## Background
Bird and cat keepers build outdoor runs from flat wall panels bolted side by side. One panel in each run needs a small door, so that the keeper can reach in or step through. This is that panel: a framed mesh wall with a hinged door in part of it. A small workshop will make it beside many other panel sizes, each in modest numbers.

## Goals
- With the door at right angles, the way through is at least 450 mm wide and 1,250 mm high.
- The door opens outward, away from the animals, and folds back at least 150°.
- With the door shut, no opening is wider than 20 mm.
- The shut door takes a 200 N push from either side, anywhere along its free edge, without staying bent.
- The keeper works the door from outside with one hand. Its fastening stays as it was left when animals shake the mesh.
- One person carries the panel: at most 8.5 kg.

## Constraints
- To line up with its neighbours, the panel is 1,000 mm wide and 2,048 mm high, within 2 mm, with flat sides.
- Each side takes four M5 bolts into the next panel or a corner post, 460 mm apart and centred on the height. Top and bottom each take two M5 bolts, 150 and 500 mm from the left edge, for roof and base. All lie 10 mm behind the front face.
- It stands on level ground, held by its neighbours, and needn't stand alone.
- It lives outdoors all year and is hosed down.
- Volume is 500 a year. The way of building must also suit other panel sizes without new tooling for each.
- Cost matters: this is a middle-priced product, bought several panels at a time.

# The design

## What pushes on the panel
The neighbours hold both sides, so the hard case is the door. A 200 N push at its free edge ends in whatever post the door shuts against, and that post has no neighbour to lean on. A person can also lean on the mesh from outside. The door's own weight is minor: about 2.8 kg, or 6 N of pull at the upper hinge (27 N × 0.27 m / 1.15 m).

## Where the doorway goes
A post in the middle would give two equal bays. With the door at right angles, though, its thickness and the door stops leave only about 424 mm. I move the mullion's centre to 572 mm from the left edge, which leaves about 495 mm.

A full-height door would need no header, but its free edge would run about a metre past a bolt at mid height, both upward and downward. A header centred at 1,438 mm gives a way through 1,408 mm high and cuts the upper length to 400 mm; a second bolt near the foot looks after the lower. The leaf is 532 x 1,400 mm. Fixed mesh fills the space above it and the right bay.

## Tube that one person can carry
A welded steel frame is stiff but heavy, and needs coating after welding. Welded aluminium needs a fixture for each panel size. Sawn aluminium tube on catalogue knock-in corners needs only new saw lengths and hole positions, so it suits many sizes.

The general tube is 6063-T6, 20 x 20 x 1.5 mm. Going to 25 mm square throughout would add about 1 kg and bring the panel to 8.9 kg, over the limit. Tubes are sawn, drilled in a jig and anodised 15 microns. The three mid rails, to which no mesh is fastened, are 15 mm high.

## The mullion takes the door's push
Treat the mullion as pinned at both ends, 2,008 mm apart, with 200 N at mid height: 200 × 2,008 / 4 = 100 N m. In the general tube that is about 170 MPa at the keep's screw holes, which is the yield of 6063-T6. With a 2 mm wall in 6061-T6 it is about 135 MPa against 240 MPa, and the bow drops from 77 to 62 mm. The real joints resist turning, and the bay rail meets the mullion at the upper bolt's height, so I expect about half that bow. The header uses the same tube, so one plug size serves both.

## Joints in the middle of a tube
Corner connectors can't make a T. There, a solid aluminium plug is screwed to the side of the through tube, and the crossing tube slides over it. A 1.5 mm wall holds barely two turns of M4 thread, so the screw runs in a rivet nut. The plug is 1 mm under the bore for easy entry; an M3 screw then draws the tube's rear wall tight to it. Nothing shows from the front.

## Mesh on the animals' side
The mesh is galvanised welded wire, 1.2 mm thick at 19 mm pitch, so its openings are 17.8 mm. It lies on the rear faces, where an animal's push presses it on to the tubes.

Rivets with washers would hold single wires and leave the cut edges bare. I use a strip 18 mm wide and 2 mm thick with a 1.2 mm lip: the lip presses the crossing wires to the tube and the flat bears on the edge wire. Rivets stand between the two, mostly 95 or 114 mm apart. No stock section does this, but a panel uses 10.3 m of strip, about 520 kg a year, which can carry an extrusion die. The same strip suits every panel size.

The frame's mesh is one sheet with the doorway cut out. The offcut has 30 by 75 wires and the door needs 28 by 74, so the door's mesh can come from it.

## Hinges that let the door fold back
With the pin at the middle of the tube's depth, the stile would jam on the upright at about 30°. The pin therefore stands 3 mm in front of the tubes, and the door swings to nearly 180°, where the next panel catches it.

The two bought butt hinges, rated 7 kg a pair, have 5.5 mm knuckles, and the hinge gap is the same. Two leaves with dome rivets fill 5.0 mm of it. Loose pins let the finished door be hung last.

## Holding the door shut
A spring catch could be shaken open, so I choose bought barrel bolts with friction springs. Each 6 mm bolt travels 20 mm and enters its keep by 15.5 mm. The keep leaves 1.5 mm above and below the bolt, and its slots allow 2 mm of adjustment each way.

One bolt, at mid height, isn't enough. I estimate that a 200 N pull at the foot would then put 110 to 170 MPa in the stile, and the corner connectors have no rating for their share. Foxes may pull there too. From inside, 50 N would spring the foot 30 to 40 mm. So a second bolt stands 150 mm above the ground on a mid rail of its own, and only 126 mm of stile is left below it. The door's two mid rails are the same piece, set 46 mesh cells apart so that the lock screws of both miss the wires.

Inward, the door lies on two angle stops on the mullion, near its foot and head. A single stop beside the upper bolt would leave a push at the foot to the lower bolt. Each stop's 2 mm leg stands in a 4.5 mm gap. The door's rear corner swings out 0.5 mm, so it passes with 2 mm to spare, provided that the rivets are countersunk.

## Order of assembly
1. Fit rivet nuts and plugs. Slide the header and bay rail on to the mullion, then the uprights on to their free ends.
2. Drive connectors into the top and bottom rails, and drive the rails on to the three verticals.
3. Square the frame and fit the six lock screws, four of which the strips will cover. Rivet on mesh and strips.
4. Rivet the frame's hinge leaves and the stops.
5. Build the door from its two mid rails outward. Add bolts, mesh, strips and hinge leaves.
6. Hang the door, drop in the pins, and set each keep to its bolt.

## Check against the brief
- **Size and bolt positions:** met, 1,000 x 2,048 mm, with 5.5 mm holes for the M5 bolts: four a side, 460 mm apart, and two at top and bottom, 150 and 500 mm from the left, all 10 mm behind the front. Those in the door's gaps need low heads. Tighten them all to 2 N m; more may dent the tube.
- **Way through:** met, about 495 x 1,408 mm at right angles, against 450 x 1,250 mm.
- **Fold back 150°:** met, nearly 180°. With no next panel to catch it, the door goes on to 195° and levers its hinges, so it mustn't be forced. Beside a corner post it needs a stay, which isn't in the model yet.
- **Openings up to 20 mm:** met, with 17.8 mm in the mesh and 4 to 5.5 mm round the door. Under 50 N from inside, the stile springs 0.6 mm at the foot (50 × 126² × 1,000 / (3 × 69,000 × 6,370)), or under 3 mm with the bolt's play and the mullion's bow. At the head it springs 8 mm, and the mullion's bow adds up to 13 mm. The tubes there are 20 mm deep, so the opening stays near 4 mm.
- **200 N, inward:** to be tested. The worst stop rivet takes about 280 N in shear, against 500 N, and some pull as well.
- **200 N, outward:** at the upper bolt's height the mullion has margin, but the bay rail's outer joint works near the load that dents its wall, and is to be tested. At the foot the stile has margin: 200 N × 0.126 m = 25 N m, or about 43 MPa against 170 MPa. The lower bolt, its keep and the keep's screws take 229 N (200 × 1,000 / 874) without a rating, so they are to be tested before the foot counts as met. Midway between the bolts the stile takes 44 N m and 74 MPa. The head, 400 mm past the upper bolt, is the hardest place, and is to be tested too. The stile alone would take 80 N m and 136 MPa there, but the corner connectors have no rating for their share. A push there also levers up to 290 N on to the upper bolt (200 × 1,274 / 874). The mullion then works at up to 196 MPa against 240 MPa, but the bay rail's joint may dent. That joint must be strengthened, say with a backing plate inside the plain upright, sized before release; the model has none.
- **One-hand use:** met; the upper knob draws its bolt and pulls the door. The lower bolt, 150 mm above the ground, asks a low reach of the same hand first.
- **Fastening stays as left:** to be tested by shaking.
- **Mass:** met, 7.85 kg against 8.5 kg.
- **Outdoor life:** to be tested. The plated hinges, bolts and rivet nuts are likely to rust first, and must become stainless if they don't last.
- **Volume and other sizes:** met; only cutting sizes and drilling positions change.
- **Cost:** not costed; parts, labour and the strip's die must be priced before release.

design.py (build123d, millimetres) builds the pieces and their assembly, and ends with product, the parts list, where each made piece names the folder of its shop programs.

FILE: design.py
"""Aviary wall panel: a push-together aluminium frame with wire mesh and a bolted door."""
from collections import namedtuple
from math import ceil

from build123d import *


# Frame: x from the left edge, y from the front face to the rear, z from the base
WIDTH, HEIGHT = 1000, 2048
TUBE = 20  # stock square tube, and the depth of every member
SLIM = 15  # face of the three mid rails
WALL, EDGE_R = 1.5, 0.5
STOUT_WALL = 2  # the mullion carries the push on the bolted door; the header is the same tube
HALF = TUBE / 2
MULLION_X, HEADER_Z, MID_Z = 572, 1438, HEIGHT / 2
JOIN_HOLE, JOIN_PITCH, JOIN_COUNT = 5.5, 460, 4  # for M5 button-head bolts into the next panel or a corner post
ANCHOR_XS = (150, 500)  # the same holes in the top rail and under the door, for roof and base

# Loose-pin butt hinges, shut in the door gap
HINGE_L = 50  # length of the leaves along the pin
HINGE_W = 40  # width, open flat
HINGE_T = 1.2  # leaf thickness
HINGE_K = 5.5  # knuckle diameter
HINGE_PIN = 3  # pin diameter
HINGE_N = 3  # knuckles
HINGE_HX = 13  # holes from the pin's axis
HINGE_HY = [-17, 17]  # holes along the pin, from the middle
HINGE_TIP_D = 5.5  # tip diameter
HINGE_TIP_H = 1.6  # tip height
HINGE_TIP_R = 0.4  # tip's rounding
HINGE_INSET = 125
PIN_X, PIN_Y = TUBE + HINGE_K / 2, HALF - HINGE_HX
SWING = 195  # folded back until the stile meets the upright

DOOR_W, DOOR_GAP = 532, 4
DOOR_LEFT, DOOR_FOOT, DOOR_TOP = TUBE + HINGE_K, TUBE + DOOR_GAP, HEADER_Z - HALF - DOOR_GAP
DOOR_RIGHT, DOOR_H = DOOR_LEFT + DOOR_W, DOOR_TOP - DOOR_FOOT
HINGE_ZS = (DOOR_FOOT + HINGE_INSET, DOOR_TOP - HINGE_INSET)

# Barrel bolt, from the door's edge
CASE_L, CASE_W, CASE_T, BARREL_L = 65, 22, 0.8, 56
BOLT_D, BOLT_L, BOLT_PLAY, BOLT_LEAD, THROW = 6, 55, 0.1, 1, 20
KNOB_X, KNOB_D, KNOB_H, STEM_D, STEM_H = -45, 9, 5, 4, 5
BOLT_RISE = CASE_T + BOLT_PLAY + BOLT_D / 2
CASE_HOLE_Y = 7.8
CASE_HOLES = [(-HALF, -CASE_HOLE_Y), (-HALF, CASE_HOLE_Y), (-(CASE_L + BARREL_L) / 2, 0)]

# Keep: a saddle on the mullion, set to the hung door by its slots
KEEP_L, KEEP_W, KEEP_T, KEEP_R = 18, 33, 1.5, 2
KEEP_PLAY, KEEP_GAP = 1.5, 0.8  # above and below the bolt, and in front of it
KEEP_SCREW_Y, KEEP_SLOT, KEEP_SHIFT, KEEP_PILOT = 11, 3.1, 2, 2.3
KEEP_X = MULLION_X - HALF + KEEP_L / 2
KEEP_HOLES = [(0, -KEEP_SCREW_Y), (0, KEEP_SCREW_Y)]

# Door stops: angles on the mullion that reach behind the door, at its foot and its head
STOP_DEEP, STOP_REACH, STOP_T, STOP_L = 25, 15, 2, 40
STOP_ZS, STOP_PITCH = (75, 1375), 24
STOP_HOLES = (-STOP_PITCH / 2, STOP_PITCH / 2)

# Knock-in corner connectors: the ribs are 17.4 across when free, and crush to the bore
LEG_L, LEG_CORE, LEG_R, LEAD_L, LEAD_ANGLE = 36, 16.4, 1, 4, 15
RIB_W, RIB_PITCH, GRIP = 1.5, 10, 0.04

# Plugs for the butt joints: a screw draws the tube's rear wall tight to each
PLUG_L, PLUG_PLAY, PLUG_HOLE, PLUG_SINK = 30, 1, 4.5, 8
LOCK_AT, LOCK_OFF, LOCK_CLEAR = PLUG_L / 2, -5, 3.4

# M4 rivet nuts that carry the plugs
RIVET_NUT_D = 4  # thread
RIVET_NUT_BODY = 5.9  # body diameter
RIVET_NUT_HEAD = 6.9  # head diameter
RIVET_NUT_HT = 0.5  # head thickness
RIVET_NUT_L = 10.5  # whole length before setting
RIVET_NUT_TL = 4.5  # threaded length, at the far end
RIVET_NUT_NECK = 4.7  # bore of the thin-walled neck
RIVET_NUT_HOLE, RIVET_NUT_PITCH = 6, 0.7

# Welded mesh: the x of its line wires and the z of its cross wires. Laid from the mullion's wire and
# from mid height, a roll 0.4 % off pitch still has its edge wires under the strips and clears every rivet
PITCH, WIRE = 19, 1.2
MESH_X = [3 + PITCH * i for i in range(53)]
MESH_Z = [7.5 + PITCH * i for i in range(108)]
DOOR_MESH_X = [DOOR_LEFT + 9.5 + PITCH * i for i in range(28)]
DOOR_MESH_Z = [DOOR_FOOT + 6.5 + PITCH * i for i in range(74)]
BAY_WIRE, HEADER_WIRE = 30, 75  # the wires that edge the doorway

# Clamp strips: the lip presses the crossing wires to the tube and the flat bears on the edge wire,
# with the rivets between the two, in the middle of a cell; the mid rails only back the mesh
STRIP_W, STRIP_T, STRIP_R, LIP_W, STRIP_END, STRIP_ROW = 18, 2, 0.4, 1.5, 3.5, 5
STRIP_TOP, RIVET_CELLS = 2 * WIRE + STRIP_T, 6
STRIP_SECTION = [(0, WIRE), (LIP_W, WIRE), (LIP_W, 2 * WIRE), (STRIP_W, 2 * WIRE), (STRIP_W, STRIP_TOP), (0, STRIP_TOP)]
STOP_BACK = TUBE + STRIP_TOP + STOP_T
# The wires that it crosses, the cells left unriveted at each end, and each copy's lip: its x or z, and its turn
Strip = namedtuple("Strip", "wires clear lips")
LONG_STRIP = Strip(MESH_Z, 3, [(MULLION_X + HALF, 90), (WIDTH - TUBE, -90)])
UPPER_STRIP = Strip(MESH_Z[HEADER_WIRE:], 3, [(STRIP_W, 90)])
HEADER_STRIP = Strip(MESH_X[1:BAY_WIRE], 2, [(HEADER_Z + HALF, 0), (HEIGHT - TUBE, 180)])
BAY_STRIP = Strip(MESH_X[BAY_WIRE + 1:-1], 2, [(TUBE, 0), (HEIGHT - TUBE, 180)])
STILE_STRIP = Strip(DOOR_MESH_Z, 3, [(DOOR_LEFT + TUBE, 90), (DOOR_RIGHT - TUBE, -90)])
DOOR_STRIP = Strip(DOOR_MESH_X[1:-1], 2, [(DOOR_FOOT + TUBE, 0), (DOOR_TOP - TUBE, 180)])

# Screws and blind rivets
Screw = namedtuple("Screw", "d length head high edge point")
PLUG_SCREW = Screw(RIVET_NUT_D, 40, 7, 4, 0.4, 0.5)
LOCK_SCREW = Screw(3, 6, 5.7, 1.65, 1.4, 0.35)
KEEP_SCREW = Screw(2.9, 9.5, 5.5, 2.4, 1.1, 1.1)
Rivet = namedtuple("Rivet", "d head crown grip hole")
MESH_RIVET = Rivet(3.2, 6.7, 1.3, WALL + STRIP_TOP, 3.3)
MULLION_RIVET = MESH_RIVET._replace(grip=STOUT_WALL + STRIP_TOP)
HINGE_RIVET = MESH_RIVET._replace(grip=WALL + HINGE_T)
STOP_RIVET = MESH_RIVET._replace(crown=-1, grip=STOUT_WALL + STOP_T)
STOP_SINK = 120  # the angle of that rivet's countersunk head
BOLT_RIVET = Rivet(3, 6.3, 1.3, WALL + CASE_T, 3.1)  # set with a long 6 mm nosepiece

# Members: the middle of the first end, the axis, the cut length, the width of the face, wall and alloy
ALLOY, STOUT_ALLOY = "aluminium 6063-T6", "aluminium 6061-T6"
Member = namedtuple("Member", "x z axis length face wall alloy", defaults=[TUBE, WALL, ALLOY])
STOUT = {"wall": STOUT_WALL, "alloy": STOUT_ALLOY}
HINGE_UPRIGHT = Member(HALF, TUBE, "Z", HEIGHT - 2 * TUBE)
PLAIN_UPRIGHT = HINGE_UPRIGHT._replace(x=WIDTH - HALF)
MULLION = HINGE_UPRIGHT._replace(x=MULLION_X, **STOUT)
BOTTOM_RAIL = Member(TUBE, HALF, "X", WIDTH - 2 * TUBE)
TOP_RAIL = BOTTOM_RAIL._replace(z=HEIGHT - HALF)
HEADER = Member(TUBE, HEADER_Z, "X", MULLION_X - HALF - TUBE, **STOUT)
BAY_RAIL = Member(MULLION_X + HALF, MID_Z, "X", WIDTH - TUBE - MULLION_X - HALF, SLIM)
HINGE_STILE = Member(DOOR_LEFT + HALF, DOOR_FOOT + TUBE, "Z", DOOR_H - 2 * TUBE)
LATCH_STILE = HINGE_STILE._replace(x=DOOR_RIGHT - HALF)
DOOR_RAIL = Member(DOOR_LEFT + TUBE, DOOR_FOOT + HALF, "X", DOOR_W - 2 * TUBE)
DOOR_MID_RAIL = DOOR_RAIL._replace(z=MID_Z, face=SLIM)
BOLT_ZS = (MID_Z, MID_Z - 46 * PITCH)  # whole cells apart, so that the lock screws of both rails miss the wires
DOOR_LOW_RAIL = DOOR_MID_RAIL._replace(z=BOLT_ZS[1])  # the same piece, for the lower bolt
HALF_TURN = Location((DOOR_LEFT + DOOR_RIGHT, 0, DOOR_FOOT + DOOR_TOP), (0, 180, 0))  # takes the door's lower rail to its top


def front(x, z):
    return Location((x, 0, z), (90, 0, 0))


def rear(x, z):
    return Location((x, TUBE, z), (-90, 0, 0))


def origin(member):
    return Pos(member.x, HALF, member.z)


def plug_section(member):
    return member.face - 2 * member.wall - PLUG_PLAY, TUBE - 2 * member.wall - PLUG_PLAY


def lock_offset(member):
    """In the square tubes the lock screw stands aside, clear of the mesh's edge wire."""
    return LOCK_OFF if member.face == TUBE else 0


def start(member):
    return origin(member) * Rot(0, 90 if member.axis == "X" else 0, 0)


def ends(member):
    """The seats of a member's two plugs, each looking into the member and lying against its rear wall."""
    first = start(member) * Pos(0, PLUG_PLAY / 2, 0)
    return [first, first * Pos(0, 0, member.length) * Rot(180, 0, 0)]


def lock_seats(member):
    return [start(member) * Location((lock_offset(member), HALF, at), (-90, 0, 0)) for at in (LOCK_AT, member.length - LOCK_AT)]


def corners(left, foot, right, top):
    """A frame's four connectors, anticlockwise from the lower left."""
    middles = [(left + HALF, foot + HALF), (right - HALF, foot + HALF), (right - HALF, top - HALF), (left + HALF, top - HALF)]
    return [Pos(0, HALF, 0) * front(x, z) * Rot(0, 0, 90 * i) for i, (x, z) in enumerate(middles)]


def strip_length(strip):
    return strip.wires[-1] - strip.wires[0] + 2 * STRIP_END


def strip_places(strip):
    middle = (strip.wires[0] + strip.wires[-1]) / 2
    return [(rear(lip, middle) if turn % 180 else rear(middle, lip)) * Rot(0, 0, turn) for lip, turn in strip.lips]


def strip_holes(strip):
    """From the strip's middle: whole cells apart, spread as evenly as that allows."""
    cells = len(strip.wires) - 2 - 2 * strip.clear
    gaps = ceil(cells / RIVET_CELLS)
    return [((round(i * cells / gaps) - cells / 2) * PITCH, STRIP_ROW) for i in range(gaps + 1)]


def strip_seats(*strips):
    return [place * Pos(*hole) for strip in strips for place in strip_places(strip) for hole in strip_holes(strip)]


def falls_on(member, seat):
    across, _, along = (start(member).inverse() * seat * Pos(0, 0, -WALL / 2)).position
    return 0 < along < member.length and abs(across) < member.face / 2


def hinge_seats(x, turn):
    return [Location((x, HALF, z + up), (0, turn, 0)) for z in HINGE_ZS for up in HINGE_HY]


CORNERS = corners(0, 0, WIDTH, HEIGHT) + corners(DOOR_LEFT, DOOR_FOOT, DOOR_RIGHT, DOOR_TOP)

# Where each fastener stands on a tube's face, looking outward
LARGE_PLUGS = ends(MULLION) + ends(HEADER)
SMALL_PLUGS = ends(BAY_RAIL) + ends(DOOR_MID_RAIL) + ends(DOOR_LOW_RAIL)
LOCK_SEATS = [seat for member in (MULLION, HEADER, BAY_RAIL, DOOR_MID_RAIL, DOOR_LOW_RAIL) for seat in lock_seats(member)]
FIXED_MESH_SEATS = strip_seats(LONG_STRIP, UPPER_STRIP, HEADER_STRIP, BAY_STRIP)
MULLION_MESH_SEATS = [seat for seat in FIXED_MESH_SEATS if falls_on(MULLION, seat) or falls_on(HEADER, seat)]
FRAME_MESH_SEATS = [seat for seat in FIXED_MESH_SEATS if seat not in MULLION_MESH_SEATS]
DOOR_MESH_SEATS = strip_seats(STILE_STRIP, DOOR_STRIP)
HINGE_SEATS = hinge_seats(TUBE, 90) + hinge_seats(DOOR_LEFT, -90)
CASE_SEATS = [front(DOOR_RIGHT + x, z + y) for z in BOLT_ZS for x, y in CASE_HOLES]
KEEP_SEATS = [front(KEEP_X + x, z + y) for z in BOLT_ZS for x, y in KEEP_HOLES]
STOP_SEATS = [Location((MULLION_X - HALF, HALF, z + up), (0, -90, 0)) for z in STOP_ZS for up in STOP_HOLES]
JOIN_SEATS = [Location((x, HALF, MID_Z + (i - (JOIN_COUNT - 1) / 2) * JOIN_PITCH), (0, 90, 0))
              for x in (TUBE, WIDTH) for i in range(JOIN_COUNT)]
ANCHOR_SEATS = [Pos(x, HALF, z) for z in (TUBE, HEIGHT) for x in ANCHOR_XS]
DRILLING = [  # seats, diameter, and whether through both walls
    (FIXED_MESH_SEATS + DOOR_MESH_SEATS + HINGE_SEATS + STOP_SEATS, MESH_RIVET.hole, False),
    (LOCK_SEATS, LOCK_CLEAR, False),
    (CASE_SEATS, BOLT_RIVET.hole, False),
    (KEEP_SEATS, KEEP_PILOT, False),
    (LARGE_PLUGS + SMALL_PLUGS, RIVET_NUT_HOLE, False),
    (JOIN_SEATS + ANCHOR_SEATS, JOIN_HOLE, True)]


def holes_in(member):
    """The holes that fall on a member, from its own origin: seat, diameter, depth."""
    return [(origin(member).inverse() * seat, d, TUBE if through else member.wall)
            for seats, d, through in DRILLING for seat in seats if falls_on(member, seat)]


def drilled_tube(member):
    with BuildPart() as tube:
        with BuildSketch(Plane.ZY.reverse() if member.axis == "X" else Plane.XY):
            RectangleRounded(member.face, TUBE, EDGE_R)
            Rectangle(member.face - 2 * member.wall, TUBE - 2 * member.wall, mode=Mode.SUBTRACT)
        extrude(amount=member.length)
        for seat, d, depth in holes_in(member):
            with Locations(seat):
                Hole(d / 2, depth)
    return tube.part


def make_hinge_upright():
    return drilled_tube(HINGE_UPRIGHT)


def make_plain_upright():
    return drilled_tube(PLAIN_UPRIGHT)


def make_mullion():
    return drilled_tube(MULLION)


def make_bottom_rail():
    return drilled_tube(BOTTOM_RAIL)


def make_top_rail():
    return drilled_tube(TOP_RAIL)


def make_header():
    return drilled_tube(HEADER)


def make_bay_rail():
    return drilled_tube(BAY_RAIL)


def make_hinge_stile():
    return drilled_tube(HINGE_STILE)


def make_latch_stile():
    return drilled_tube(LATCH_STILE)


def make_door_rail():
    return drilled_tube(DOOR_RAIL)


def make_door_mid_rail():
    return drilled_tube(DOOR_MID_RAIL)


def make_corner_connector():
    """A cube with ribbed legs along x and y for the 17 mm bore of 20 x 20 x 1.5 tube."""
    with BuildPart() as leg:  # drawn solid round its steel core, and with the ribs crushed
        with BuildSketch(Plane.YZ):
            RectangleRounded(LEG_CORE, LEG_CORE, LEG_R)
            with PolarLocations(0, 2, angular_range=180), GridLocations(0, RIB_PITCH, 1, 2):
                Rectangle(TUBE - 2 * WALL + GRIP, RIB_W)
        extrude(amount=HALF + LEG_L - LEAD_L)
        with BuildSketch(Plane.YZ.offset(HALF + LEG_L - LEAD_L)):
            RectangleRounded(LEG_CORE, LEG_CORE, 2 * LEG_R)
        extrude(amount=LEAD_L, taper=LEAD_ANGLE)
    with BuildPart() as corner:
        Box(TUBE, TUBE, TUBE)
        fillet(corner.edges(), EDGE_R)
        with PolarLocations(0, 2, angular_range=180):
            add(leg.part)
    return corner.part


def block_plug(member):
    """A block that is screwed to a tube's side, and stands in the bore of the member that butts there."""
    with BuildPart() as plug:
        with BuildSketch():
            Rectangle(*plug_section(member))
        extrude(amount=PLUG_L)
        with Locations(Rot(180, 0, 0)):  # the sink takes the rivet nut's head
            CounterSinkHole(PLUG_HOLE / 2, PLUG_SINK / 2, counter_sink_angle=90)
        with Locations(Location((lock_offset(member), 0, LOCK_AT), (90, 0, 0))):
            Hole(LOCK_SCREW.d / 2)
    return plug.part


def make_large_plug():
    return block_plug(MULLION)


def make_small_plug():
    return block_plug(BAY_RAIL)


def make_door_stop():
    with BuildPart() as stop:
        with BuildSketch():
            Rectangle(STOP_REACH, STOP_T, align=Align.MIN)
            Rectangle(STOP_T, STOP_DEEP, align=Align.MIN)
        extrude(amount=STOP_L / 2, both=True)
        with Locations(*[Location((STOP_T, STOP_BACK - HALF, z), (0, 90, 0)) for z in STOP_HOLES]):
            CounterSinkHole(STOP_RIVET.hole / 2, STOP_RIVET.head / 2, counter_sink_angle=STOP_SINK)
    return stop.part


def clamp_strip(strip):
    """Along x about its middle, with the lip's edge on y = 0 and the tube's face on z = 0."""
    with BuildPart() as clamp:
        with BuildSketch(Plane.YZ) as section:
            Polygon(*STRIP_SECTION, align=None)
            fillet(section.vertices(), STRIP_R)
        extrude(amount=strip_length(strip) / 2, both=True)
        with Locations(*strip_holes(strip)):
            Hole(MESH_RIVET.hole / 2)
    return clamp.part


def make_long_strip():
    return clamp_strip(LONG_STRIP)


def make_upper_strip():
    return clamp_strip(UPPER_STRIP)


def make_header_strip():
    return clamp_strip(HEADER_STRIP)


def make_bay_strip():
    return clamp_strip(BAY_STRIP)


def make_stile_strip():
    return clamp_strip(STILE_STRIP)


def make_door_strip():
    return clamp_strip(DOOR_STRIP)


def wire_layer(plane, runs):
    """Parallel wires square to a plane; a run is their middles in it, and where they start and end."""
    with BuildPart() as layer:
        for middles, first, last in runs:
            with BuildSketch(plane.offset(first - WIRE / 2)):
                with Locations(*middles):
                    Circle(WIRE / 2)
            extrude(amount=last - first + WIRE)
    return layer.part


def pressed_wires(strip, zs):
    """The line wires between a strip's two copies, whose lips press them down on the rails."""
    (foot, _), (head, _) = strip.lips
    r, high = WIRE / 2, 1.5 * WIRE
    path = [(zs[0] - r, high), (zs[0] + r, high), (foot - LIP_W, r), (foot, r), (zs[1] - r, high),
            (zs[-2] + r, high), (head, r), (head + LIP_W, r), (zs[-1] - r, high), (zs[-1] + r, high)]
    with BuildPart() as wire:
        for z, y in path:
            with BuildSketch(Plane((0, y, z))):
                Circle(r)
        loft(ruled=True)
    return [Pos(x, 0, 0) * wire.solid() for x in strip.wires]


def welded_mesh(lines, edge_runs, cross_runs):
    """Cross wires lie on y = 0, and the upright line wires behind them."""
    edges = wire_layer(Plane.XY, [([(x, 1.5 * WIRE) for x in xs], first, last) for xs, first, last in edge_runs])
    crosses = wire_layer(Plane.YZ, [([(WIRE / 2, z) for z in zs], first, last) for zs, first, last in cross_runs])
    return Compound([*lines, *edges.solids(), *crosses.solids()])  # welded at every crossing, drawn touching


def make_frame_mesh():
    """One sheet over both bays, with the doorway cut out."""
    return welded_mesh(pressed_wires(HEADER_STRIP, MESH_Z[HEADER_WIRE:]) + pressed_wires(BAY_STRIP, MESH_Z),
                       [([MESH_X[0]], MESH_Z[HEADER_WIRE], MESH_Z[-1]), ([MESH_X[BAY_WIRE], MESH_X[-1]], MESH_Z[0], MESH_Z[-1])],
                       [(MESH_Z[:HEADER_WIRE], MESH_X[BAY_WIRE], MESH_X[-1]), (MESH_Z[HEADER_WIRE:], MESH_X[0], MESH_X[-1])])


def make_door_mesh():
    sides = DOOR_MESH_X[0], DOOR_MESH_X[-1]
    return welded_mesh(pressed_wires(DOOR_STRIP, DOOR_MESH_Z), [(sides, DOOR_MESH_Z[0], DOOR_MESH_Z[-1])], [(DOOR_MESH_Z, *sides)])


def hinge_helper(side, knuckles):
    pitch = HINGE_L / HINGE_N
    with BuildPart() as leaf:
        with Locations((side * (HINGE_W + HINGE_K + 0.4) / 4, 0, HINGE_T / 2)):
            Box((HINGE_W - HINGE_K - 0.4) / 2, HINGE_L, HINGE_T)
        for k in knuckles:
            low = -HINGE_L / 2 + k * pitch + 0.1 * (k > 0)  # play between the knuckles
            high = -HINGE_L / 2 + (k + 1) * pitch - 0.1 * (k < HINGE_N - 1)
            with Locations((side * (HINGE_K + 0.4) / 4, (low + high) / 2, HINGE_T / 2)):
                Box(HINGE_K / 2 + 0.2, high - low, HINGE_T)
            with Locations(Location((0, (low + high) / 2, HINGE_K / 2), (90, 0, 0))):
                Cylinder(HINGE_K / 2, high - low)
        with Locations(Location((0, 0, HINGE_K / 2), (90, 0, 0))):
            Cylinder(HINGE_PIN / 2 + 0.05, HINGE_L, mode=Mode.SUBTRACT)
        with Locations(*[(side * HINGE_HX, y, HINGE_T) for y in HINGE_HY]):
            Hole(HINGE_RIVET.hole / 2)
    return leaf.part


def make_hinge_fixed_leaf():
    with BuildPart() as tip:
        Cylinder(HINGE_TIP_D / 2, HINGE_TIP_H)
        fillet(tip.edges().filter_by(GeomType.CIRCLE), HINGE_TIP_R)
    with BuildPart() as leaf:
        add(hinge_helper(-1, range(0, HINGE_N, 2)))
        with Locations(Location((0, -(HINGE_L + HINGE_TIP_H) / 2, HINGE_K / 2), (90, 0, 0))):
            add(tip.part)
        with Locations(Location((0, -HINGE_L / 2 + 1.5, HINGE_K / 2), (90, 0, 0))):
            Cylinder(HINGE_PIN / 2 + 0.05, 4)  # the lower tip's plug, pressed in
    return leaf.part


def make_hinge_moving_leaf():
    return hinge_helper(1, range(1, HINGE_N, 2))

def make_hinge_pin():
    with BuildPart() as pin:
        with Locations(Location((0, (HINGE_L + HINGE_TIP_H) / 2, HINGE_K / 2), (90, 0, 0))):
            Cylinder(HINGE_TIP_D / 2, HINGE_TIP_H)
        fillet(pin.edges().filter_by(GeomType.CIRCLE), HINGE_TIP_R)
        with Locations(Location((0, 2.2, HINGE_K / 2), (90, 0, 0))):
            Cylinder(HINGE_PIN / 2, HINGE_L - 3.4)
    return pin.part


def make_bolt_case():
    bore = BOLT_D / 2 + BOLT_PLAY
    with BuildPart() as case:
        with BuildSketch():
            RectangleRounded(CASE_L, CASE_W, 2 * CASE_T, align=(Align.MAX, Align.CENTER))
            with Locations(*CASE_HOLES):
                Circle(BOLT_RIVET.hole / 2, mode=Mode.SUBTRACT)
        extrude(amount=CASE_T)
        with BuildSketch(Plane.YZ):
            with Locations((0, BOLT_RISE)):
                for radius, mode in ((bore + CASE_T, Mode.ADD), (bore, Mode.SUBTRACT)):
                    Circle(radius, mode=mode)
                    Rectangle(2 * radius, BOLT_RISE, align=(Align.CENTER, Align.MAX), mode=mode)
            split(bisect_by=Plane.XZ.offset(-CASE_T), keep=Keep.BOTTOM)
        extrude(amount=-BARREL_L)
        with BuildSketch(Plane.XY.offset(BOLT_RISE)):  # the slot's ends stop the knob
            SlotCenterPoint((KNOB_X + THROW / 2, 0), (KNOB_X, 0), STEM_D + BOLT_PLAY)
        extrude(amount=BOLT_D, mode=Mode.SUBTRACT)
    return case.part

def make_bolt():
    with BuildPart() as bolt:
        with BuildSketch(Plane.YZ):
            with Locations((0, BOLT_RISE)):
                Circle(BOLT_D / 2)
        extrude(amount=-BOLT_L)
        chamfer(bolt.faces().sort_by(Axis.X)[-1].edges(), BOLT_LEAD)
        with Locations((KNOB_X, 0, BOLT_RISE + STEM_H / 2)):
            Cylinder(STEM_D / 2, STEM_H)
        with Locations((KNOB_X, 0, BOLT_RISE + STEM_H + KNOB_H / 2)):
            Cylinder(KNOB_D / 2, KNOB_H)
        fillet(bolt.edges().filter_by(GeomType.CIRCLE).sort_by(SortBy.RADIUS)[-2:], 0.4 * KNOB_H)
    return bolt.part


def make_bolt_keep():
    wide, high = BOLT_D + 2 * KEEP_PLAY, BOLT_RISE + BOLT_D / 2 + KEEP_GAP
    with BuildPart() as keep:
        with BuildSketch():
            RectangleRounded(KEEP_L, KEEP_W, KEEP_R)
            with Locations(*KEEP_HOLES):
                SlotCenterToCenter(2 * KEEP_SHIFT, KEEP_SLOT, rotation=90, mode=Mode.SUBTRACT)
        extrude(amount=KEEP_T)
        for skin, mode in ((KEEP_T, Mode.ADD), (0, Mode.SUBTRACT)):
            with BuildSketch(Plane.YZ):
                RectangleRounded(wide + 2 * skin, 2 * (high + skin), KEEP_R + skin)
                split(bisect_by=Plane.XZ, keep=Keep.BOTTOM)
            extrude(amount=KEEP_L / 2, both=True, mode=mode)
    return keep.part


def blind_rivet(size):
    """As set, its head on z = 0; a negative crown is a countersunk head."""
    r, back = size.d / 2, -size.grip  # the steel mandrel is drawn as one with the body
    with BuildPart() as rivet:
        with BuildSketch(Plane.XZ):
            with BuildLine():
                if size.crown > 0:
                    SagittaArc((r / 2, size.crown), (size.head / 2, 0), size.crown / 4)
                    Line((size.head / 2, 0), (r, 0))
                else:
                    Polyline((r / 2, 0), (size.head / 2, 0), (r, size.crown))
                Polyline((r, min(size.crown, 0)), (r, back), (1.45 * r, back), (r, back - size.d), (0, back - size.d),
                         (0, -r), (r / 2, -r), (r / 2, max(size.crown, 0)))
            make_face()
        revolve(axis=Axis.Z)
    return rivet.part


def make_rivet_nut_nut():
    with BuildPart() as nut:
        Cylinder(RIVET_NUT_HEAD / 2, RIVET_NUT_HT, align=(Align.CENTER, Align.CENTER, Align.MIN))
        Cylinder(RIVET_NUT_BODY / 2, RIVET_NUT_L - RIVET_NUT_HT, align=(Align.CENTER, Align.CENTER, Align.MAX))
        chamfer(nut.faces().sort_by(Axis.Z)[0].edges(), 0.4)
        with Locations((0, 0, (RIVET_NUT_HT - RIVET_NUT_L) / 2 - 0.3)):
            with PolarLocations(RIVET_NUT_BODY / 2, 24):  # straight knurl
                Box(0.3, 0.06 * RIVET_NUT_BODY, RIVET_NUT_L - RIVET_NUT_HT - 0.6, mode=Mode.SUBTRACT)
        Cylinder(RIVET_NUT_D / 2, 3 * RIVET_NUT_L, mode=Mode.SUBTRACT)
        with Locations((0, 0, RIVET_NUT_HT - RIVET_NUT_L + RIVET_NUT_TL)):  # the neck that folds
            Cylinder(RIVET_NUT_NECK / 2, RIVET_NUT_L, align=(Align.CENTER, Align.CENTER, Align.MIN), mode=Mode.SUBTRACT)
    return nut.part


def plain_screw(size):
    with BuildPart() as screw:
        Cylinder(size.head / 2, size.high, align=(Align.CENTER, Align.CENTER, Align.MIN))
        fillet(screw.edges().sort_by(Axis.Z)[-1], size.edge)
        Cylinder(size.d / 2, size.length, align=(Align.CENTER, Align.CENTER, Align.MAX))
        chamfer(screw.edges().sort_by(Axis.Z)[0], size.point)
    return screw.part


def copies(name, first, last=None):
    return [f"{name}-{i}" for i in range(first, (last or first) + 1)]


def put(names, way, travel):
    return {"put": names, "from": way, "travel": travel}


def plug_steps(kind, number, way):
    """A rivet nut, the plug on it, and its screw."""
    fixing = number + (len(LARGE_PLUGS) if kind == "Small" else 0)
    return [put(copies("Rivet nut", fixing), way, 20), put(copies(f"{kind} plug", number), way, 30),
            put(copies("Plug screw", fixing), way, 50)]


def rail_group(name, rail, left, right, more=()):
    """A rail with a corner connector driven into each end."""
    return {"group": name, "steps": [{"put": [rail]}, put(copies("Corner connector", left), LEFT, 45),
                                     put(copies("Corner connector", right), RIGHT, 45), *more]}


LEFT, RIGHT, FRONT, REAR, DOWN, UP = [-1, 0, 0], [1, 0, 0], [0, -1, 0], [0, 1, 0], [0, 0, -1], [0, 0, 1]

if __name__ == "__main__":
    corner, large_plug, small_plug = make_corner_connector(), make_large_plug(), make_small_plug()
    door_rail, door_stop, rivet_nut = make_door_rail(), make_door_stop(), make_rivet_nut_nut()
    # the two-knuckle leaf goes on the door, so that the pin's head is up
    frame_leaf, door_leaf, pin = make_hinge_moving_leaf(), make_hinge_fixed_leaf(), make_hinge_pin()
    mesh_rivet, mullion_rivet, hinge_rivet, bolt_rivet, stop_rivet = map(
        blind_rivet, (MESH_RIVET, MULLION_RIVET, HINGE_RIVET, BOLT_RIVET, STOP_RIVET))
    plug_screw, keep_screw, lock_screw = map(plain_screw, (PLUG_SCREW, KEEP_SCREW, LOCK_SCREW))
    on_frame = [Plane((TUBE, PIN_Y, z), x_dir=(0, 1, 0), z_dir=(1, 0, 0)).location for z in HINGE_ZS]
    on_door = [Plane((DOOR_LEFT, PIN_Y, z), x_dir=(0, -1, 0), z_dir=(-1, 0, 0)).location for z in HINGE_ZS]
    assembly = Compound(children=[
        origin(HINGE_UPRIGHT) * make_hinge_upright(),  # Hinge upright-1
        origin(PLAIN_UPRIGHT) * make_plain_upright(),  # Plain upright-1
        origin(MULLION) * make_mullion(),  # Mullion-1
        origin(BOTTOM_RAIL) * make_bottom_rail(),  # Bottom rail-1
        origin(TOP_RAIL) * make_top_rail(),  # Top rail-1
        origin(HEADER) * make_header(),  # Header-1
        origin(BAY_RAIL) * make_bay_rail(),  # Bay rail-1
        origin(HINGE_STILE) * make_hinge_stile(),  # Hinge stile-1
        origin(LATCH_STILE) * make_latch_stile(),  # Latch stile-1
        origin(DOOR_RAIL) * door_rail,  # Door rail-1
        HALF_TURN * origin(DOOR_RAIL) * door_rail,  # Door rail-2
        *[origin(rail) * make_door_mid_rail() for rail in (DOOR_MID_RAIL, DOOR_LOW_RAIL)],  # Door mid rail
        *[place * corner for place in CORNERS],  # Corner connector
        *[seat * lock_screw for seat in LOCK_SEATS],  # Lock screw
        *[seat * rivet_nut for seat in LARGE_PLUGS + SMALL_PLUGS],  # Rivet nut
        *[seat * large_plug for seat in LARGE_PLUGS],  # Large plug
        *[seat * small_plug for seat in SMALL_PLUGS],  # Small plug
        *[seat * Pos(0, 0, PLUG_L) * plug_screw for seat in LARGE_PLUGS + SMALL_PLUGS],  # Plug screw
        Pos(0, TUBE, 0) * make_frame_mesh(),  # Frame mesh-1
        Pos(0, TUBE, 0) * make_door_mesh(),  # Door mesh-1
        *[place * make_long_strip() for place in strip_places(LONG_STRIP)],  # Long strip
        *[place * make_upper_strip() for place in strip_places(UPPER_STRIP)],  # Upper strip
        *[place * make_header_strip() for place in strip_places(HEADER_STRIP)],  # Header strip
        *[place * make_bay_strip() for place in strip_places(BAY_STRIP)],  # Bay strip
        *[place * make_stile_strip() for place in strip_places(STILE_STRIP)],  # Stile strip
        *[place * make_door_strip() for place in strip_places(DOOR_STRIP)],  # Door strip
        *[seat * Pos(0, 0, STRIP_TOP) * mesh_rivet for seat in FRAME_MESH_SEATS + DOOR_MESH_SEATS],  # Mesh rivet
        *[seat * Pos(0, 0, STRIP_TOP) * mullion_rivet for seat in MULLION_MESH_SEATS],  # Mullion rivet
        *[place * frame_leaf for place in on_frame],  # Frame leaf
        *[place * door_leaf for place in on_door],  # Door leaf
        *[place * pin for place in on_door],  # Hinge pin
        *[seat * Pos(0, 0, HINGE_T) * hinge_rivet for seat in HINGE_SEATS],  # Hinge rivet
        *[front(DOOR_RIGHT, z) * make_bolt_case() for z in BOLT_ZS],  # Bolt case
        *[front(DOOR_RIGHT, z) * make_bolt() for z in BOLT_ZS],  # Bolt
        *[front(KEEP_X, z) * make_bolt_keep() for z in BOLT_ZS],  # Bolt keep
        *[seat * Pos(0, 0, CASE_T) * bolt_rivet for seat in CASE_SEATS],  # Bolt rivet
        *[seat * Pos(0, 0, KEEP_T) * keep_screw for seat in KEEP_SEATS],  # Keep screw
        *[Location((MULLION_X - HALF, STOP_BACK, z), (0, 0, 180)) * door_stop for z in STOP_ZS],  # Door stop
        *[seat * Pos(0, 0, STOP_T) * stop_rivet for seat in STOP_SEATS],  # Stop rivet
    ])

    frame_rivets = copies("Mesh rivet", 1, len(FRAME_MESH_SEATS))
    door_rivets = copies("Mesh rivet", len(frame_rivets) + 1, len(frame_rivets) + len(DOOR_MESH_SEATS))
    tubes = {"Hinge upright": HINGE_UPRIGHT, "Plain upright": PLAIN_UPRIGHT, "Mullion": MULLION, "Bottom rail": BOTTOM_RAIL,
             "Top rail": TOP_RAIL, "Header": HEADER, "Bay rail": BAY_RAIL, "Hinge stile": HINGE_STILE,
             "Latch stile": LATCH_STILE, "Door rail": DOOR_RAIL, "Door mid rail": DOOR_MID_RAIL}
    corner_tubes = [("Hinge upright-1", "Bottom rail-1"), ("Plain upright-1", "Bottom rail-1"),
                    ("Plain upright-1", "Top rail-1"), ("Hinge upright-1", "Top rail-1"),
                    ("Hinge stile-1", "Door rail-1"), ("Latch stile-1", "Door rail-1"),
                    ("Latch stile-1", "Door rail-2"), ("Hinge stile-1", "Door rail-2")]
    frame_strips = [*copies("Long strip", 1, 2), "Upper strip-1", *copies("Header strip", 1, 2), *copies("Bay strip", 1, 2)]
    door_strips = copies("Stile strip", 1, 2) + copies("Door strip", 1, 2)
    alloys = {**{name: member.alloy for name, member in tubes.items()}, "Door stop": ALLOY,
              **{f"{size} plug": STOUT_ALLOY for size in ("Large", "Small")},
              **{f"{run} strip": ALLOY for run in ("Long", "Upper", "Header", "Bay", "Stile", "Door")}}
    nut_tubes = ["Bottom rail-1", "Top rail-1", "Hinge upright-1", "Mullion-1",
                 "Mullion-1", "Plain upright-1", "Hinge stile-1", "Latch stile-1", "Hinge stile-1", "Latch stile-1"]
    zinc = {"material": "zinc steel", "finish": "zinc steel"}
    stainless = {"material": "stainless steel 304", "finish": "stainless steel"}
    hinge = {"bought": "loose-pin butt hinge 50 x 40 x 1.2, flat tips, plain 3.3 rivet holes, steel, 7 kg a pair", **zinc}
    bolt = {"bought": "barrel bolt 65 x 22, straight, bolt 6, throw 20, with friction spring and slotted keep, zinc steel", **zinc}
    rivet = {"material": "aluminium AlMg3.5", "finish": "aluminium", "set": True, "grams": 0.4}
    strip_rivet = {"bought": "blind rivet 3.2 x 10, dome, aluminium, grip 5 to 7", **rivet}
    mesh = {"material": "galvanised steel", "finish": "zinc steel"}
    product = {
        "name": "Aviary mesh panel with a small door",
        "yearly": 500,
        "pieces": {
            **{name: {"folder": name.lower().replace(" ", "_"), "material": alloy, "finish": "aluminium"}
               for name, alloy in alloys.items()},
            "Corner connector": {"bought": "two-way knock-in connector for tube 20 x 20 x 1.5, ribbed legs 17 x 36, polyamide on a steel core",
                                 "material": "PA6", "finish": "#707072 plastic", "grams": 45},
            "Frame mesh": {"bought": "welded wire mesh 19 x 19 x 1.2, galvanised, cut to 988 x 2033", **mesh, "grams": 1140},
            "Door mesh": {"bought": "welded wire mesh 19 x 19 x 1.2, galvanised, cut to 513 x 1387", **mesh, "grams": 680},
            "Frame leaf": {**hinge, "grams": 10.2},
            "Door leaf": {**hinge, "grams": 12.2},
            "Hinge pin": {**hinge, "grams": 3.1},
            "Bolt case": {**bolt, "grams": 15},
            "Bolt": {**bolt, "grams": 15},
            "Bolt keep": {**bolt, "grams": 9},
            "Mesh rivet": strip_rivet,
            "Mullion rivet": strip_rivet,
            "Bolt rivet": {"bought": "blind rivet 3 x 6, dome, aluminium, grip 1.5 to 3.5", **rivet},
            "Stop rivet": {"bought": "blind rivet 3.2 x 8, countersunk, aluminium, grip 3.5 to 5", **rivet},
            "Hinge rivet": {"bought": "steel blind rivet 3.2 x 6, dome, zinc steel, grip 0.5 to 3", **zinc, "set": True, "grams": 0.6},
            "Rivet nut": {"bought": "blind rivet nut M4, reduced head, sheet 0.5-3, steel", **zinc, "grams": 1.1, "threads": [
                {"male": False, "d": RIVET_NUT_D, "pitch": RIVET_NUT_PITCH,
                 "from": [0, 0, RIVET_NUT_HT - RIVET_NUT_L + RIVET_NUT_TL], "to": [0, 0, RIVET_NUT_HT - RIVET_NUT_L]}]},
            # the two metric screws have a locking patch
            "Plug screw": {"bought": f"ISO4762 M{PLUG_SCREW.d}x{PLUG_SCREW.length}", **stainless},
            "Lock screw": {"bought": f"ISO7380 M{LOCK_SCREW.d}x{LOCK_SCREW.length}", **stainless},
            "Keep screw": {"bought": f"TAPPING {KEEP_SCREW.d}x{KEEP_SCREW.length}", **stainless}},
        "bodies": {
            "frame": ["Mullion-1"],
            "door": ["Hinge stile-1", "Latch stile-1", "Door mesh-1", *copies("Door mid rail", 1, 2), *copies("Bolt case", 1, 2),
                     *copies("Door rail", 1, 2), *copies("Corner connector", 5, 8), *copies("Lock screw", 7, 10),
                     *copies("Rivet nut", 7, 10), *copies("Small plug", 3, 6), *copies("Plug screw", 7, 10),
                     *copies("Door leaf", 1, 2), *copies("Hinge pin", 1, 2), *copies("Hinge rivet", 5, 8),
                     *copies("Bolt rivet", 1, 6), *door_strips, *door_rivets],
            "bolt": ["Bolt-1"],
            "lower bolt": ["Bolt-2"]},
        "joins": [[f"Corner connector-{i}", tube, "press"] for i, pair in enumerate(corner_tubes, 1) for tube in pair]
                 # a rivet nut's neck folds to a collar behind the wall; it is drawn unset
                 + [[f"Rivet nut-{i}", tube, "crimp"] for i, tube in enumerate(nut_tubes, 1)],
        "joints": [
            {"name": "door", "type": "hinge", "on": "frame", "moves": "door", "at": [PIN_X, PIN_Y, HINGE_ZS[0]],
             "axis": DOWN, "range": [0, SWING], "holds_by": "hand"},
            {"name": "bolt", "type": "slide", "on": "door", "moves": "bolt", "at": [DOOR_RIGHT, -BOLT_RISE, MID_Z],
             "axis": RIGHT, "range": [0, THROW], "holds_by": ["Bolt-1", "Bolt case-1"]},
            {"name": "lower bolt", "type": "slide", "on": "door", "moves": "lower bolt", "at": [DOOR_RIGHT, -BOLT_RISE, BOLT_ZS[1]],
             "axis": RIGHT, "range": [0, THROW], "holds_by": ["Bolt-2", "Bolt case-2"]}],
        "stops": [{"joint": "door", "at": 0, "between": ["Stile strip-2", "Door stop-2"]},
                  # in a straight wall the next panel catches the door near 180, before it levers its hinges
                  {"joint": "door", "at": SWING, "between": ["Hinge stile-1", "Hinge upright-1"]},
                  {"joint": "bolt", "at": 0, "between": ["Bolt-1", "Bolt case-1"]},
                  {"joint": "bolt", "at": THROW, "between": ["Bolt-1", "Bolt case-1"]},
                  {"joint": "lower bolt", "at": 0, "between": ["Bolt-2", "Bolt case-2"]},
                  {"joint": "lower bolt", "at": THROW, "between": ["Bolt-2", "Bolt case-2"]}],
        "order": [
            {"put": ["Mullion-1"]}, *plug_steps("Large", 4, LEFT), *plug_steps("Small", 1, RIGHT),
            put(["Header-1"], LEFT, 45), put(["Bay rail-1"], RIGHT, 45),
            {"group": "hinge side", "steps": [{"put": ["Hinge upright-1"]}, *plug_steps("Large", 3, RIGHT)]},
            put(["@hinge side"], LEFT, 45),
            {"group": "plain side", "steps": [{"put": ["Plain upright-1"]}, *plug_steps("Small", 2, LEFT)]},
            put(["@plain side"], RIGHT, 45),
            rail_group("foot", "Bottom rail-1", 1, 2, plug_steps("Large", 1, UP)), put(["@foot"], DOWN, 45),
            rail_group("head", "Top rail-1", 4, 3, plug_steps("Large", 2, DOWN)), put(["@head"], UP, 45),
            put(copies("Lock screw", 1, 6), REAR, 20),
            put(["Frame mesh-1"], REAR, 20), put(frame_strips, REAR, 20), put(frame_rivets, REAR, 20),
            put(copies("Mullion rivet", 1, len(MULLION_MESH_SEATS)), REAR, 20),
            put(copies("Frame leaf", 1, 2), RIGHT, 20), put(copies("Hinge rivet", 1, 4), RIGHT, 20),
            put(copies("Door stop", 1, 2), LEFT, 20), put(copies("Stop rivet", 1, 4), LEFT, 20),
            {"group": "door", "steps": [
                {"put": ["Hinge stile-1"]}, *plug_steps("Small", 3, RIGHT), *plug_steps("Small", 5, RIGHT),
                put(copies("Door mid rail", 1, 2), RIGHT, 45),
                {"group": "latch side", "steps": [{"put": ["Latch stile-1"]}, *plug_steps("Small", 4, LEFT),
                                                  *plug_steps("Small", 6, LEFT)]},
                put(["@latch side"], RIGHT, 45),
                rail_group("door foot", "Door rail-1", 5, 6), put(["@door foot"], DOWN, 45),
                rail_group("door head", "Door rail-2", 8, 7), put(["@door head"], UP, 45),
                put(copies("Lock screw", 7, 10), REAR, 20),
                put(copies("Bolt case", 1, 2) + copies("Bolt", 1, 2), FRONT, 20), put(copies("Bolt rivet", 1, 6), FRONT, 20),
                put(["Door mesh-1"], REAR, 20), put(door_strips, REAR, 20), put(door_rivets, REAR, 20),
                put(copies("Door leaf", 1, 2), LEFT, 20), put(copies("Hinge rivet", 5, 8), LEFT, 20)]},
            {**put(["@door"], FRONT, 60), "turn": {"at": [PIN_X, PIN_Y, 0], "axis": DOWN, "angle": 90}},
            put(copies("Hinge pin", 1, 2), UP, 60),
            put(copies("Bolt keep", 1, 2), FRONT, 20), put(copies("Keep screw", 1, 4), FRONT, 20)],
        "show": [{"move": {"bolt": THROW}, "seconds": 0.6}, {"move": {"lower bolt": THROW}, "seconds": 0.6},
                 {"move": {"lower bolt": 0}, "seconds": 0.6}, {"move": {"bolt": 0}, "seconds": 0.6},
                 {"move": {"door": 105}, "seconds": 2}, {"move": {"door": 0}, "seconds": 2},
                 {"move": {"bolt": THROW}, "seconds": 0.8}, {"move": {"lower bolt": THROW}, "seconds": 0.8}],
        "stands": False,
        "mounted": ["Hinge upright-1", "Plain upright-1"],  # bolted to the next panels, with the foot on the ground
        "spec": {"size": [WIDTH, None, HEIGHT], "grams": 7850,
                 "loads": [{"on": "Latch stile-1", "newtons": 200, "way": FRONT, "at": [LATCH_STILE.x, TUBE, MID_Z]}]}}
